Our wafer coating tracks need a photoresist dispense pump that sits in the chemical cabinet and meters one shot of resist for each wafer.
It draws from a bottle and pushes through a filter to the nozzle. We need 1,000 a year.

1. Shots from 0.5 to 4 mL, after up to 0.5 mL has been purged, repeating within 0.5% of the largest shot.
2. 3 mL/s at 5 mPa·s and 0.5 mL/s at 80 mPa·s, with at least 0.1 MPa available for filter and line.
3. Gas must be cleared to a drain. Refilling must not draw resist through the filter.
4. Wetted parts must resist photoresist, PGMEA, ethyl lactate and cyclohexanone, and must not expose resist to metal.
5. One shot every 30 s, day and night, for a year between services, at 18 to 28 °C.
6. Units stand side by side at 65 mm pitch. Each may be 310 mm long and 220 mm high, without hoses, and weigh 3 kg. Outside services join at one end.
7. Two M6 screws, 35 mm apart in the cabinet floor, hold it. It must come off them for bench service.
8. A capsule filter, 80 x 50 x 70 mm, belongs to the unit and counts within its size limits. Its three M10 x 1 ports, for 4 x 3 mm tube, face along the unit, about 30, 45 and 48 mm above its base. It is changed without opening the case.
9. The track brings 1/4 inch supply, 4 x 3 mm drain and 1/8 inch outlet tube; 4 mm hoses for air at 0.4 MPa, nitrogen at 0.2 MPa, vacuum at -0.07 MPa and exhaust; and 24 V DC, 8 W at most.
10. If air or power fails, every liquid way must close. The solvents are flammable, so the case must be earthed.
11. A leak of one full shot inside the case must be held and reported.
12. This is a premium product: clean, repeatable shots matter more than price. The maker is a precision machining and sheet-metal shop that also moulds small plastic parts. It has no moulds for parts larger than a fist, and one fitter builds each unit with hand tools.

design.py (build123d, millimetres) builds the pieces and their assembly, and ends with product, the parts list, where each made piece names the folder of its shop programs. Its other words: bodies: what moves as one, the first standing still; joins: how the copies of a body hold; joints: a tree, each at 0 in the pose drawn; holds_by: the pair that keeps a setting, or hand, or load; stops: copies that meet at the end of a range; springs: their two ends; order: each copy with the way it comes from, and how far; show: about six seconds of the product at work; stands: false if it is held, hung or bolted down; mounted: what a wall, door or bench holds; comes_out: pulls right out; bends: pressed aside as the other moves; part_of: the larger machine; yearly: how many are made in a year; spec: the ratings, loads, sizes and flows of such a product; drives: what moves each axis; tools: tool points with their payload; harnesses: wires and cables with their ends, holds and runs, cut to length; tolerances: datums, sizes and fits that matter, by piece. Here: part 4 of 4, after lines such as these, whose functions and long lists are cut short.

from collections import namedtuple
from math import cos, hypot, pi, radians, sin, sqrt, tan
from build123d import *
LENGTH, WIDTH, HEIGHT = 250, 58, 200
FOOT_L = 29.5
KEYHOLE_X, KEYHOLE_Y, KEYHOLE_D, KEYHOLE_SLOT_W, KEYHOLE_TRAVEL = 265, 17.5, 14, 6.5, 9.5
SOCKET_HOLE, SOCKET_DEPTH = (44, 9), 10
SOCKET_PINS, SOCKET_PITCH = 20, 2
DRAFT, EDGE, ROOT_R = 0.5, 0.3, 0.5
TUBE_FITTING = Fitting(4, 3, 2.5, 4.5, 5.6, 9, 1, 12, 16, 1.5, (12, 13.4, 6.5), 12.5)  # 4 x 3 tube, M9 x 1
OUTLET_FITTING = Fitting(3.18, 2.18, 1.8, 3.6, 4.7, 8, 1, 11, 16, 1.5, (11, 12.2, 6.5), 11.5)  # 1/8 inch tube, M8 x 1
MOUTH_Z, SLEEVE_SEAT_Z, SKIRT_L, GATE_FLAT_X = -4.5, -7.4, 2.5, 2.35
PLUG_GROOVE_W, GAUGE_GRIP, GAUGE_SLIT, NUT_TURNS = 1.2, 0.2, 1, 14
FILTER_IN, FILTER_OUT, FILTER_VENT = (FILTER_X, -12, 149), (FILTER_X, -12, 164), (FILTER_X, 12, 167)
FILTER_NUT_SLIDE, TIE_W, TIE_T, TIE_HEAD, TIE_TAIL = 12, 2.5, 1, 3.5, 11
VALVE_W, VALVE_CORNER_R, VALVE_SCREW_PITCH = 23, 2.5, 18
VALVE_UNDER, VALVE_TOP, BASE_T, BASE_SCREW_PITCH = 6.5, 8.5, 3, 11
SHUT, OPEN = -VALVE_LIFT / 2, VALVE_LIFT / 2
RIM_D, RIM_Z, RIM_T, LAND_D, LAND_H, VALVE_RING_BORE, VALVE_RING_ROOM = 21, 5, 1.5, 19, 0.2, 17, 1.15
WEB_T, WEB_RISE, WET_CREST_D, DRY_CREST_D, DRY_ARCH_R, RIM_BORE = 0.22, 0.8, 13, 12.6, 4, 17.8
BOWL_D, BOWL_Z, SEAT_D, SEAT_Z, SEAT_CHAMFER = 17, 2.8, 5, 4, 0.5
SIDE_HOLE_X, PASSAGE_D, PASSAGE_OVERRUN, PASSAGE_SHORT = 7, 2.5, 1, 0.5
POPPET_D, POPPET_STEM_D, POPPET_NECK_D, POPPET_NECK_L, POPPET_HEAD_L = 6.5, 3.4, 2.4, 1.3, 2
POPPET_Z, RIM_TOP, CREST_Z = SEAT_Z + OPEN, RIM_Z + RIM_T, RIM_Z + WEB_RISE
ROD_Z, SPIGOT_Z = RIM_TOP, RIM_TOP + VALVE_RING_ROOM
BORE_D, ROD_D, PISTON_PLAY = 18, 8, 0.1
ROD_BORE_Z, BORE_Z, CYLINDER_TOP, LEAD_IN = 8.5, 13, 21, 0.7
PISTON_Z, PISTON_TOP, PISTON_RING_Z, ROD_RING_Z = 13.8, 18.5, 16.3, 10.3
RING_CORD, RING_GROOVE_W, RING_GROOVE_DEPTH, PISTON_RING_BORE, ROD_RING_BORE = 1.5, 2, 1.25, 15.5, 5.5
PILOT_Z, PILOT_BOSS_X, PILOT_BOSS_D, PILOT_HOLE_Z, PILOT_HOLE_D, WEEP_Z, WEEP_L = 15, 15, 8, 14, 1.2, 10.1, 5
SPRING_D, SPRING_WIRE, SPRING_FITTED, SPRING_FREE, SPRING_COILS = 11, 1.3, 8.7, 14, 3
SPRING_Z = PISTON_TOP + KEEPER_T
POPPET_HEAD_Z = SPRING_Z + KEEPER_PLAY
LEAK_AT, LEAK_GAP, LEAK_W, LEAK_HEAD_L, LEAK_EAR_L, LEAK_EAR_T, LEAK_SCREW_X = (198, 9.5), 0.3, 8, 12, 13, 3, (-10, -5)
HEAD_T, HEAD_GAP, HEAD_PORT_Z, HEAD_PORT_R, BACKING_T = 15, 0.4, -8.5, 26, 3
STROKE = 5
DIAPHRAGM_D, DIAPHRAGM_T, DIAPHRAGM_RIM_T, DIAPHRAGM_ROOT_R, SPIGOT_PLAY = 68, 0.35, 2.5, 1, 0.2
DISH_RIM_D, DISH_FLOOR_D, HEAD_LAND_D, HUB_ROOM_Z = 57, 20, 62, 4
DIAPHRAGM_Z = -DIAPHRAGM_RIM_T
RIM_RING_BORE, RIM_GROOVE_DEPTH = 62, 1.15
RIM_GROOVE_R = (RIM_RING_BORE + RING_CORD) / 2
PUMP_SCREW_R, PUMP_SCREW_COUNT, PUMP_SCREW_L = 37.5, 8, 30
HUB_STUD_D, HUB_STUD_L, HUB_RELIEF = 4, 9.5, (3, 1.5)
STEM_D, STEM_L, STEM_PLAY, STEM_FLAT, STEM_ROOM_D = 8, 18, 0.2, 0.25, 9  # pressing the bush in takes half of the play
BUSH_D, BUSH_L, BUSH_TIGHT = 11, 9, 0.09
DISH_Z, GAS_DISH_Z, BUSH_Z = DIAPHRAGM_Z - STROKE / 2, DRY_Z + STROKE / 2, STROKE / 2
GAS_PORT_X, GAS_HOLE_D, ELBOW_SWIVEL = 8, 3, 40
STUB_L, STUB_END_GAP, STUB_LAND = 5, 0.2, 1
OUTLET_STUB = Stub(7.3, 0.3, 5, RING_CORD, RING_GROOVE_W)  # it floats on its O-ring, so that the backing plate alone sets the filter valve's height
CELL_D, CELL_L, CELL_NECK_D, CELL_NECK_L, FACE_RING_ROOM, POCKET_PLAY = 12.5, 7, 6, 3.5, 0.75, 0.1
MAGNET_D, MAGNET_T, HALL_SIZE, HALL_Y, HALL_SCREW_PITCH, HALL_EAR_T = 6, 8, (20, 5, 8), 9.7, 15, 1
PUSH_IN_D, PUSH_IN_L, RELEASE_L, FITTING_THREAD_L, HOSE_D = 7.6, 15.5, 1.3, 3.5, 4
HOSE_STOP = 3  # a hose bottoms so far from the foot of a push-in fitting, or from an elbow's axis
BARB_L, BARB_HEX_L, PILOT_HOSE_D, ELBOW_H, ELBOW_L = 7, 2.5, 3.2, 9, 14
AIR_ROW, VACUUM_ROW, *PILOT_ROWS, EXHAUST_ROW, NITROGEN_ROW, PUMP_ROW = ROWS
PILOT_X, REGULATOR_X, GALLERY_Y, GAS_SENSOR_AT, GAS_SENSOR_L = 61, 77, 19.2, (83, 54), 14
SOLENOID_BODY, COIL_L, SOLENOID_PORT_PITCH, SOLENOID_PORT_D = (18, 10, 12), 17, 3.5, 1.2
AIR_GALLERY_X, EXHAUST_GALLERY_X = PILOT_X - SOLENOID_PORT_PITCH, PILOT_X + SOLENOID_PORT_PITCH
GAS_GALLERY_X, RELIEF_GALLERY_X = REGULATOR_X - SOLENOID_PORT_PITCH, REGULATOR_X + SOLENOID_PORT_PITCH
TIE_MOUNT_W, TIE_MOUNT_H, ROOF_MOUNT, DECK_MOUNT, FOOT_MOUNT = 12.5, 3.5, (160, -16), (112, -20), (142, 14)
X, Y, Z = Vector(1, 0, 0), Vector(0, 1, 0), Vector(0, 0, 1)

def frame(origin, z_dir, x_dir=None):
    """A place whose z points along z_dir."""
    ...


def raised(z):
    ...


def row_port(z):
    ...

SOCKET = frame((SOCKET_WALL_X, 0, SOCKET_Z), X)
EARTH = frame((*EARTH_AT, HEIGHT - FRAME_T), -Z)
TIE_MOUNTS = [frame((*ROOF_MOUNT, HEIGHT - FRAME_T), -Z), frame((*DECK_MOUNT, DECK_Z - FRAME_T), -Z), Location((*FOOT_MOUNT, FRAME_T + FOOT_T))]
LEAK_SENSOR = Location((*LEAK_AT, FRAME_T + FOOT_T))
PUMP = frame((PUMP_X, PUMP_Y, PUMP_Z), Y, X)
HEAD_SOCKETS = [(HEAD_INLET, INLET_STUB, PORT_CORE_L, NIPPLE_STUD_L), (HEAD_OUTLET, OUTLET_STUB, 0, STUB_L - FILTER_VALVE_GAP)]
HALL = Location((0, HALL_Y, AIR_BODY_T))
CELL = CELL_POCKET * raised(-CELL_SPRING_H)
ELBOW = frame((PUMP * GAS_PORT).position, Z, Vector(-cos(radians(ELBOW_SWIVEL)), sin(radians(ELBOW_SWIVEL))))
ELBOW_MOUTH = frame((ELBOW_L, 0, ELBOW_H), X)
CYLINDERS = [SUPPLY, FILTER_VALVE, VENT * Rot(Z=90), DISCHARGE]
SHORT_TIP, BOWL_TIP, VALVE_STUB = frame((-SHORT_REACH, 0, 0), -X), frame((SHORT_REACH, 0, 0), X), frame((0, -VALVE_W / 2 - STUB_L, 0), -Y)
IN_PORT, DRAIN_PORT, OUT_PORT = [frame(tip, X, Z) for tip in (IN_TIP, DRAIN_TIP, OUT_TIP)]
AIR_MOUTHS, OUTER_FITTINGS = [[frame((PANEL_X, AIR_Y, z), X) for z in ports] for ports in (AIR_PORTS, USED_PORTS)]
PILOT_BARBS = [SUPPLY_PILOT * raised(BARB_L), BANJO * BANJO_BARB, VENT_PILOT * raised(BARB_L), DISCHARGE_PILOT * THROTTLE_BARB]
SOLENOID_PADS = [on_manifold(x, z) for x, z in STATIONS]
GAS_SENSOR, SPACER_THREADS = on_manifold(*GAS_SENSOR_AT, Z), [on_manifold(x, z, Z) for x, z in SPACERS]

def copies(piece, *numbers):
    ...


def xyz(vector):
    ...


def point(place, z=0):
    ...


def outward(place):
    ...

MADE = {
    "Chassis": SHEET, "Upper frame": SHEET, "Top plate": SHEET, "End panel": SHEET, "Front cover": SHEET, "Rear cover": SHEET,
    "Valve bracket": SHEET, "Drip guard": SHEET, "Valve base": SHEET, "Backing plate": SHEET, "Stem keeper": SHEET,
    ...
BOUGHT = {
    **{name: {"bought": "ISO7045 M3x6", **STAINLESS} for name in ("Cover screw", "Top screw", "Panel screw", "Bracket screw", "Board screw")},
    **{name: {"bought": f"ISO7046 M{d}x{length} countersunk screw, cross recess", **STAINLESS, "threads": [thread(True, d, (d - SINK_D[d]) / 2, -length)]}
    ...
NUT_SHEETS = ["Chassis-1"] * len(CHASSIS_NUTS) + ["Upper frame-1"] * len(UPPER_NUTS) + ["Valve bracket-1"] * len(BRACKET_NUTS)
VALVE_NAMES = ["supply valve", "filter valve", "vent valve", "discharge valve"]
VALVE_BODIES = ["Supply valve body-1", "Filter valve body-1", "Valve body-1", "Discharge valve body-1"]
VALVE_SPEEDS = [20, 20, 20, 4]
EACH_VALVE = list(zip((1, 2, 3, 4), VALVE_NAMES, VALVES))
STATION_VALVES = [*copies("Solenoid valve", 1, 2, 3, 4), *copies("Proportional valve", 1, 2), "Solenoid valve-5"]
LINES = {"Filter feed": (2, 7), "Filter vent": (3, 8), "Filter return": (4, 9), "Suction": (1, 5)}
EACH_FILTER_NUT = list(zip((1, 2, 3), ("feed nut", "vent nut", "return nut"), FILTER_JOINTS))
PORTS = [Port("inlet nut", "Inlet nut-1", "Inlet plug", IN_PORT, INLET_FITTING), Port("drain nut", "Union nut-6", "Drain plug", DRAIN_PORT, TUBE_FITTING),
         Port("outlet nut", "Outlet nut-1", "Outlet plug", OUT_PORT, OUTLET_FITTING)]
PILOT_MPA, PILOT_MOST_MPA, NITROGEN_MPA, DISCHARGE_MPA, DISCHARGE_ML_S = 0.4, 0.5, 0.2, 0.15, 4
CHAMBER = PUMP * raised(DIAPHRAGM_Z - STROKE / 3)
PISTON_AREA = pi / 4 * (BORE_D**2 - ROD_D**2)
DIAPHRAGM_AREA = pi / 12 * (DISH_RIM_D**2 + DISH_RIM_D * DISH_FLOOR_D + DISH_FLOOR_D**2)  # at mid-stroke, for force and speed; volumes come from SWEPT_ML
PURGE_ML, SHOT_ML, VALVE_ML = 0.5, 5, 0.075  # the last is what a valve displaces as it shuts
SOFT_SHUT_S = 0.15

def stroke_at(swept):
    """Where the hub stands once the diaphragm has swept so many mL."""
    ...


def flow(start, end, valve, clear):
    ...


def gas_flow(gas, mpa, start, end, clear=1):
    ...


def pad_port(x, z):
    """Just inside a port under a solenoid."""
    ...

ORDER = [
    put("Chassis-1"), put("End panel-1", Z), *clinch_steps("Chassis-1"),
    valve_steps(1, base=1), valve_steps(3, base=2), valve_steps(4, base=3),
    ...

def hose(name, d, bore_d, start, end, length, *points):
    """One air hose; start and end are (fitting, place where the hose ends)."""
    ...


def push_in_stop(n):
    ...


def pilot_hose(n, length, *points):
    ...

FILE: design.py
HOSES = [
    *[hose(f"{name} hose", HOSE_D, 2.5, push_in_stop(n), push_in_stop(n + 4), 139) for n, name in enumerate(("Pilot air", "Vacuum", "Exhaust", "Nitrogen"), 5)],
    hose("Pump gas hose", HOSE_D, 2.5, push_in_stop(13), ("Elbow fitting-1", ELBOW * ELBOW_MOUTH * raised(HOSE_STOP - ELBOW_L)), 58),
    pilot_hose(1, 174, (200, 0, 140), (194, 16, 124), (180, 17, 102), (150, 17, 76), (125, 22, 70)),
    pilot_hose(2, 104, (170, 17, 57), (140, 22, 59)),
    pilot_hose(3, 179, (228, 2, 70), (210, 13, 54), (180, 21, 49), (140, 23, 49)),
    pilot_hose(4, 114, (185, 14, 30), (145, 21, 37)),
]

# Supply: 24 V DC, 0.25 A at most, from the coating track through the panel socket and the main harness to J1.
# The control board fuses it and makes 5 V for its controller and the sensors.
# J2 to J8 drive the coils (24 V, 25 mA each): vacuum, then the discharge, vent, filter and supply pilots, then fill and isolate.
# Vacuum and fill are proportional valves: the controller sets their current by PWM, and closes the loop on the gas pressure.
# J9 to J12 read stroke, liquid pressure, gas pressure and the leak sensor (5 V, 10 mA each).
# One contact of the socket earths the case at its stud, as the solvents are flammable.
# The track's stop circuit cuts the 24 V, and with it every valve shuts and the pump's gas is let off.
MAIN_NETS = [("+24V", 0.25), ("GND", 0.25), ("RS485_A", 0.03), ("RS485_B", 0.03), ("START", 0.01), ("VENT", 0.01), ("READY", 0.02), ("ALARM", 0.02), ("SETPOINT", 0.01), ("GND", 0.01)]
COILS = [("VACUUM", 5), ("DISCHARGE", 1), ("VENT", 2), ("FILTER", 3), ("SUPPLY", 4), ("FILL", 6), ("ISOLATE", 7)]
SENSOR_NETS = ["STROKE", "P_LIQUID", "P_GAS", "DRY"]


def board_plug(number, **words):
    return {"board": "Control board-1", "ref": f"J{number}", **words}


def lead(copy, place, row):
    return {"on": copy, "by": "lead", "at": point(place), "out": xyz(outward(place)), "row": xyz(row), "pitch": 1.2}


def coil_lead(k, net, n):
    coil_end = SOLENOID_PADS[n - 1] * frame((-SOLENOID_BODY[0] / 2 - COIL_L, 0, SOLENOID_BODY[2] / 2), -X)
    plug = board_plug(2 + k, keyed="numbered marker sleeve")
    return {"name": f"{net.title()} coil lead", "after": "Board screw-4", "ends": {"coil": lead(STATION_VALVES[n - 1], coil_end, Z), "board": plug},
            "runs": [["coil", 42 if n <= len(PILOT_ROWS) else 58, "board"]],
            "wires": [["+24V_F", "board.1", "coil.1", "AWG26 red", 0.025], [f"COIL_{net}", "board.2", "coil.2", "AWG26 black", 0.025]]}


def tie(n, bundle_d):
    return {"tie": f"Tie mount-{n}", "at": point(TIE_MOUNTS[n - 1], TIE_MOUNT_H + bundle_d / 2), "along": xyz(-X)}


def sensor_lead(k, sensor, place, row, *way, threaded=False, **holds):
    plug = board_plug(2 + len(COILS) + k, keyed="numbered marker sleeve", fitted_in_place=threaded)
    return {"name": f"{sensor} lead", "after": "Board screw-4", "ends": {"sensor": lead(f"{sensor}-1", place, row), "board": plug}, "holds": holds,
            "runs": [["sensor", *way, "board"]],
            "wires": [[name, f"board.{pin}", f"sensor.{pin}", f"AWG28 {colour}", 0.01] for pin, (name, colour) in enumerate((("+5V", "brown"), (SENSOR_NETS[k], "black"), ("GND", "blue")), 1)]}


MAIN_GROUP = SOCKET * Location((-SOCKET_PITCH / 2, 0))  # the middle of the five columns of contacts in use
MAIN_CONTACTS = {str(pin): point(MAIN_GROUP * place, -SOCKET_DEPTH) for pin, place in enumerate(GridLocations(SOCKET_PITCH, SOCKET_PITCH, len(MAIN_NETS) // 2, 2), 1)}
EARTH_CONTACT = SOCKET * Location(((SOCKET_PINS - 1) * SOCKET_PITCH / 2, SOCKET_PITCH / 2))
BUS_PAIR = {"RS485_A": "white", "RS485_B": "blue"}

WIRING = [
    {"name": "Main harness", "after": "Board screw-4",
     "ends": {"socket": {"on": "Panel socket-1", "by": "solder", "at": point(MAIN_GROUP, -SOCKET_DEPTH), "out": xyz(-X), "pins": MAIN_CONTACTS}, "board": board_plug(1)},
     "holds": {"roof": tie(1, 5.6), "deck": tie(2, 5.6)},
     "runs": [["socket", 40, "roof"], {"via": ["roof", 122, [139, -21, 172], [137, -22, 128], "deck"], "cover": "sleeve"}, ["deck", 48, [97, -22, 98], "board"]],
     "wires": [[net, f"socket.{pin}", f"board.{pin}", "AWG26 black", amps] for pin, (net, amps) in enumerate(MAIN_NETS, 1) if net not in BUS_PAIR],
     "cables": [{"kind": "2x0.14 twisted pair", "d": 2, "from": "socket", "to": "board",
                 "cores": [[net, str(pin), str(pin), BUS_PAIR[net], amps] for pin, (net, amps) in enumerate(MAIN_NETS, 1) if net in BUS_PAIR]}]},
    {"name": "Earth lead", "after": "Board screw-4",
     "ends": {"socket": {"on": "Panel socket-1", "by": "solder", "at": point(EARTH_CONTACT, -SOCKET_DEPTH), "out": xyz(-X)},
              "stud": {"on": "Earth stud-1", "by": "ring M3", "at": point(EARTH), "out": xyz(X), "row": xyz(-Z)}},
     "runs": [["socket", 32, "stud"]], "wires": [["PE", "socket.1", "stud.1", "AWG22 green-yellow"]]},
    *[coil_lead(k, *coil) for k, coil in enumerate(COILS)],
    sensor_lead(0, "Stroke sensor", PUMP * HALL * frame((-HALL_SIZE[0] / 4, 0, HALL_SIZE[2] - 1.5), -X), Z, 80, [108, 13, 35], [99.5, 0, 32], [99, -19, 32]),
    sensor_lead(1, "Liquid pressure sensor", PUMP * CELL * raised(CELL_NECK_L), Z, 60, [136, -25.5, 47], [105, -24, 43], threaded=True),
    sensor_lead(2, "Gas pressure sensor", GAS_SENSOR * frame((0, -4.5, GAS_SENSOR_L - 2), -Y), Z, 45, [99, -2, 53], [99, -19, 52]),
    sensor_lead(3, "Leak sensor", LEAK_SENSOR * frame((-LEAK_EAR_L, 0, LEAK_EAR_T / 2), -X), Y,
                45, [165, 13, 12], "foot", 100, [108, 13, 11.5], [96, 0, 8], [88, -21, 12], foot=tie(3, 2.4)),
]


def fit(d, z, size, place=Location(), **words):
    """A round face that runs, seals or is pressed."""
    return {"at": point(place * Location((d / 2, 0)), z), "size": size, "ra": 0.8, **words}


def level(r, z, within=0.03, **words):
    """A face in the stack of a lift or a seal."""
    return {"at": xyz((r, 0, z)), "place": within, **words}


def drawing(datum, *features):
    return {"general": "ISO 2768-mK", "datums": [xyz((datum[0], 0, datum[1]))], "features": list(features)}


LAND_R, RIM_R, VALVE_TOP_R = (BOWL_D + LAND_D) / 4, (RIM_BORE + RIM_D) / 4, VALVE_W / 2 - EDGE
STUB_ZONE = 0.08  # the outlet's socket and stub are each placed from the face that lies on the backing plate
BOWL_LEVELS = [level((PASSAGE_D + SEAT_CHAMFER) / 2, SEAT_Z, ra=0.4), level(VALVE_TOP_R, VALVE_TOP)]
TOLERANCES = {
    "Air body": drawing((DIAPHRAGM_D / 2, 0), fit(BUSH_D, BUSH_Z + BUSH_L / 2, "H7"), level(RIM_GROOVE_R, RIM_GROOVE_DEPTH, 0.05)),
    "Stem bush": drawing(((STEM_D + BUSH_D) / 4, 0), fit(STEM_D, BUSH_L / 2, "H8"), fit(BUSH_D + BUSH_TIGHT, BUSH_L / 2, "h8")),
    "Pump stem": drawing(((STEM_D + HUB_STUD_D) / 4, 0), fit(STEM_D - STEM_PLAY, STEM_L / 2, "h7")),
    "Pump diaphragm": drawing((RIM_GROOVE_R, DIAPHRAGM_Z), fit(DIAPHRAGM_D - SPIGOT_PLAY, DIAPHRAGM_Z / 2, "h10"), level(RIM_GROOVE_R, 0, 0.05)),
    "Pump head": drawing((CELL_D, -HEAD_T), level((DISH_RIM_D + HEAD_LAND_D) / 4, DIAPHRAGM_Z, 0.05), fit(DIAPHRAGM_D, DIAPHRAGM_Z / 2, "H10"), level(PUMP_SCREW_R, -HEAD_GAP, 0.05),
                         *[fit(stub.socket, STUB_LAND - tip, "H10", port, position=STUB_ZONE) for port, stub, _, tip in HEAD_SOCKETS]),
    **{body: drawing((LAND_R, RIM_Z), *BOWL_LEVELS) for body in ("Supply valve body", "Valve body", "Discharge valve body")},
    "Filter valve body": drawing((0, -VALVE_UNDER), level(LAND_R, RIM_Z), *BOWL_LEVELS, fit(OUTLET_STUB.ring_bore, -STUB_LAND - OUTLET_STUB.groove_w / 2, "h10", VALVE_STUB),
                                 fit(OUTLET_STUB.socket - OUTLET_STUB.play, STUB_LAND - STUB_L, "h10", VALVE_STUB, position=STUB_ZONE)),
    # its arched web has no plane face: the thickness is held to 0.02 either way, and gauged at the crest between ball anvils
    "Valve diaphragm": drawing((POPPET_D / 2 - EDGE, ROD_Z), level(RIM_R, RIM_Z, ra=0.4), level(0, POPPET_Z, ra=0.4), level((POPPET_STEM_D + POPPET_NECK_D) / 4, POPPET_HEAD_Z)),
    "Valve piston": drawing((ROD_D / 2 - 1, ROD_Z), level(BORE_D / 2 - 1, PISTON_TOP), fit(ROD_D - PISTON_PLAY, BORE_Z - 1, "h9"), fit(BORE_D - PISTON_PLAY, PISTON_TOP - 1, "h9"),
                            fit(ROD_RING_BORE, ROD_RING_Z, "h9"), fit(PISTON_RING_BORE, PISTON_RING_Z, "h9")),
    "Valve cylinder": drawing((VALVE_TOP_R, VALVE_TOP), level(RIM_R, SPIGOT_Z, 0.05), level(VALVE_TOP_R, CYLINDER_TOP), fit(ROD_D, ROD_RING_Z, "H9"), fit(BORE_D, PISTON_RING_Z, "H9")),
    "Valve cap": drawing((VALVE_W / 2 - 1, CYLINDER_TOP), level(BORE_D / 2 - 1, PISTON_TOP + OPEN, 0.05)),
}

product = {
    "name": "Photoresist dispense pump",
    "yearly": 1000,
    "part_of": "wafer coating track",
    "stands": False,
    "mounted": ["Chassis-1"],
    "pieces": {**{name: {"folder": name.lower().replace(" ", "_"), **words} for name, words in MADE.items()}, **BOUGHT},
    "bodies": {
        "frame": ["Chassis-1"],
        "diaphragm": ["Pump diaphragm-1", "Pump stem-1", "Stem magnet-1"],
        **{f"{name} piston": [f"{piece}-{n}" for piece in ("Valve piston", "Piston O-ring", "Rod O-ring", "Stem keeper", "Valve diaphragm")] for n, name, _ in EACH_VALVE},
        **{port.name: [port.nut, f"{port.plug}-1", f"{port.plug} O-ring-1"] for port in PORTS},
        **{name: [f"Filter nut-{n}"] for n, name, _ in EACH_FILTER_NUT},
    },
    "joins": [
        ["End panel-1", "Chassis-1", "weld"],  # by laser, from inside, with no bead to foul the drip tray
        ["Top plate-1", "Upper frame-1", "weld"],  # spot welds
        ["Stem bush-1", "Air body-1", "press"],  # its bead also catches
        ["Stem magnet-1", "Pump stem-1", "glue"],  # the same resin locks the diaphragm's etched stud
        ["Panel socket-1", "Upper frame-1", "snap"],
        *[[mount, "Upper frame-1", "glue"] for mount in copies("Tie mount", 1, 2)],
        ["Tie mount-3", "Pump foot-1", "glue"],
        ["Earth stud-1", "Upper frame-1", "press"],  # clinched, as are the nuts
        *[[f"Clinch nut-{n}", sheet, "press"] for n, sheet in enumerate(NUT_SHEETS, 1)],
        *[[f"Pilot insert-{n}", f"Valve cylinder-{n}", "press"] for n, _, _ in EACH_VALVE],  # set hot, and its knurl then sealed with wicking resin
        *[[f"Tube sleeve-{n}", f"{name} tube-1", "press"] for name, joints in LINES.items() for n in joints],
        ["Inlet gauge ring-1", "Supply valve body-1", "clamp"],
        ["Gauge ring-1", "Valve body-1", "clamp"],
        ["Outlet gauge ring-1", "Discharge valve body-1", "clamp"],
        *[[f"Tube tie-{n}", f"{name} tube-1", "tie"] for n, name in zip((1, 2, 3), LINES)],
    ],
    "joints": [
        {"name": "pump stroke", "type": "slide", "on": "frame", "moves": "diaphragm", "at": point(PUMP, BUSH_Z), "axis": xyz(-Y), "range": [-STROKE / 2, STROKE / 2]},
        *[{"name": name, "type": "slide", "on": "frame", "moves": f"{name} piston", "at": point(valve, PISTON_Z), "axis": xyz(outward(valve)), "range": [SHUT, OPEN]}
          for n, name, valve in EACH_VALVE],
        # 0 is finger-tight; a spanner takes each port nut on until it has pinched the tube, short of its gauge ring
        *[{"name": port.name, "type": "screw", "on": "frame", "moves": port.name, "at": point(port.place), "axis": xyz(X), "pitch": port.fitting.pitch,
           "range": [0, 360 * NUT_TURNS], "comes_out": True} for port in PORTS],
        # until the filter is screwed in, its nuts slide on their tubes; they also turn freely
        *[{"name": name, "type": "slide", "on": "frame", "moves": name, "at": point(joint), "axis": xyz(X), "range": [0, FILTER_NUT_SLIDE], "holds_by": "hand"}
          for _, name, joint in EACH_FILTER_NUT],
    ],
    "stops": [
        {"joint": "pump stroke", "at": -STROKE / 2, "between": ["Pump diaphragm-1", "Stem bush-1"]},
        {"joint": "pump stroke", "at": STROKE / 2, "between": ["Pump diaphragm-1", "Pump head-1"]},
        *[{"joint": name, "at": SHUT, "between": [f"Valve diaphragm-{n}", VALVE_BODIES[n - 1]]} for n, name, _ in EACH_VALVE],
        *[{"joint": name, "at": OPEN, "between": [f"Valve piston-{n}", f"Valve cap-{n}"]} for n, name, _ in EACH_VALVE],
        *[{"joint": name, "at": 0, "between": [f"Filter nut-{n}", f"{line} tube-1"]} for (n, name, _), line in zip(EACH_FILTER_NUT, LINES)],
        *[{"joint": name, "at": FILTER_NUT_SLIDE, "between": [f"Filter nut-{n}", f"Tube tie-{n}"]} for n, name, _ in EACH_FILTER_NUT],
    ],
    "bends": [*[["Pump diaphragm-1", holder] for holder in ("Pump head-1", "Air body-1", "Rim O-ring-1")],
              *[[f"Valve diaphragm-{n}", holder] for n, _, _ in EACH_VALVE for holder in (VALVE_BODIES[n - 1], f"Valve rim O-ring-{n}")]],
    "springs": [{"copy": f"Closing spring-{n}", "from": [f"{name} piston", point(valve, SPRING_Z)], "to": ["frame", point(valve, SPRING_Z + SPRING_FITTED)]} for n, name, valve in EACH_VALVE],
    "drives": [
        # rated to discharge; vacuum draws the diaphragm back with about half of that, and springs shut the valves
        {"joint": "pump stroke", "by": ["Air body-1", "Pump diaphragm-1"], "rated": round(DISCHARGE_MPA * DIAPHRAGM_AREA), "peak": round(NITROGEN_MPA * DIAPHRAGM_AREA),
         "speed": round(1000 * DISCHARGE_ML_S / DIAPHRAGM_AREA, 1), "brake": False},
        *[{"joint": name, "by": [f"Valve cylinder-{n}", f"Valve piston-{n}"], "rated": round(PILOT_MPA * PISTON_AREA), "peak": round(PILOT_MOST_MPA * PISTON_AREA), "speed": VALVE_SPEEDS[n - 1], "brake": False}
          for n, name, _ in EACH_VALVE],
    ],
    "tools": [{"on": "Pump diaphragm-1", "at": point(PUMP, DIAPHRAGM_Z), "payload_kg": 0.007}],  # one chamber of resist
    "tolerances": TOLERANCES,
    "harnesses": [*HOSES, *WIRING],
    "order": ORDER,
    "show": [
        {"move": {name: SHUT for name in VALVE_NAMES}, "seconds": 0.1},
        {"move": {**{port.name: 360 * NUT_TURNS for port in PORTS}, **{name: FILTER_NUT_SLIDE for _, name, _ in EACH_FILTER_NUT}}, "seconds": 1},
        {"move": {name: 0 for _, name, _ in EACH_FILTER_NUT}, "seconds": 0.4},
        {"move": {"supply valve": OPEN}, "seconds": 0.3},
        {"move": {"pump stroke": -STROKE / 2}, "seconds": 1.3},  # refill
        {"move": {"supply valve": SHUT, "filter valve": OPEN, "vent valve": OPEN}, "seconds": 0.3},
        {"move": {"pump stroke": stroke_at(PURGE_ML)}, "seconds": 0.3},  # gas goes to DRAIN
        {"move": {"vent valve": SHUT, "discharge valve": OPEN}, "seconds": 0.3},
        {"move": {"pump stroke": stroke_at(PURGE_ML + SHOT_ML)}, "seconds": 1.6, "steady": True},  # the shot ends short of the head's dish
        # The pump draws back twice what the discharge valve displaces: half while that is still open, and half in step with it as it shuts.
        {"move": {"pump stroke": stroke_at(PURGE_ML + SHOT_ML - VALVE_ML)}, "seconds": SOFT_SHUT_S},
        {"move": {"pump stroke": stroke_at(PURGE_ML + SHOT_ML - 2 * VALVE_ML), "discharge valve": SHUT}, "seconds": SOFT_SHUT_S},
        {"move": {"filter valve": SHUT}, "seconds": 0.3},
    ],
    "spec": {
        "size": [LENGTH + FOOT_L, WIDTH, HEIGHT],
        "grams": 2600,
        "volts": 24, "watts": 6,
        "bar": 10 * DISCHARGE_MPA, "range_c": [15, 35], "meets": ["photoresist", "PGMEA", "ethyl lactate", "cyclohexanone"],
        "wetted": [*VALVE_BODIES, *copies("Valve diaphragm", 1, 2, 3, 4), "Pump head-1", "Pump diaphragm-1", "Pump nipple-1", "Nipple O-ring-1", "Stub O-ring-1",
                   "Liquid pressure sensor-1", "Sensor O-ring-1", *[f"{name} tube-1" for name in LINES], *copies("Tube sleeve", *range(1, 10)), "Inlet sleeve-1", "Outlet sleeve-1"],
        "mates": [
            ["Supply valve body-1", "1/2-20", point(IN_PORT, MOUTH_Z), xyz(X)],
            ["Valve body-1", "M9x1", point(DRAIN_PORT, MOUTH_Z), xyz(X)],
            ["Discharge valve body-1", "M8x1", point(OUT_PORT, MOUTH_Z), xyz(X)],
            *[[nut, "M10x1"] for nut in copies("Filter nut", 1, 2, 3)],
            *[["Port block-1", "M5", point(port), xyz(X)] for port in OUTER_FITTINGS],
            ["Chassis-1", f"holes {2 * KEYHOLE_Y:g}"],
        ],
        "loads": [*[{"in": copy, "bar": 10 * NITROGEN_MPA} for copy in ("Pump head-1", "Discharge valve body-1")], {"in": "Valve cylinder-1", "bar": 10 * PILOT_MOST_MPA},
                  {"on": "Port block-1", "newtons": 100, "way": xyz(-X), "at": point(AIR_MOUTHS[-1])},  # a hand pushes a hose home
                  {"on": "Supply valve body-1", "newtons": 50, "way": xyz(-Z), "at": point(IN_PORT, MOUTH_Z)}],  # a tug on the supply tube
        "flows": [
            flow(IN_PORT * raised(MOUTH_Z), CHAMBER, "supply valve", TUBE_FITTING.bore),
            flow(CHAMBER, Location(FILTER_IN), "filter valve", TUBE_FITTING.bore),
            flow(Location(FILTER_VENT), DRAIN_PORT * raised(MOUTH_Z), "vent valve", TUBE_FITTING.bore),
            flow(Location(FILTER_OUT), OUT_PORT * raised(MOUTH_Z), "discharge valve", OUTLET_FITTING.bore),
            *[gas_flow("nitrogen", NITROGEN_MPA, row_port(z), pad_port(REGULATOR_X, z)) for z in (NITROGEN_ROW, PUMP_ROW)],
            *[gas_flow("nitrogen", NITROGEN_MPA, pad_port(GAS_GALLERY_X, NITROGEN_ROW), pad_port(GAS_GALLERY_X, z)) for z in (PUMP_ROW, VACUUM_ROW)],
            gas_flow("nitrogen", NITROGEN_MPA, pad_port(RELIEF_GALLERY_X, PUMP_ROW), row_port(EXHAUST_ROW)),
            gas_flow("nitrogen", NITROGEN_MPA, ELBOW * ELBOW_MOUTH * raised(-2), PUMP * Location((GAS_PORT_X, 0, HUB_ROOM_Z / 2)), 2),
            gas_flow("air", PILOT_MPA, row_port(AIR_ROW), pad_port(AIR_GALLERY_X, PILOT_ROWS[-1])),
            gas_flow("air", PILOT_MPA, pad_port(EXHAUST_GALLERY_X, PILOT_ROWS[0]), row_port(EXHAUST_ROW)),
            *[gas_flow("air", PILOT_MPA, barb * raised(-1), cylinder * Location((EDGE - BORE_D / 2, 0, PILOT_HOLE_Z))) for barb, cylinder in zip(PILOT_BARBS, CYLINDERS)],
        ],
    },
}
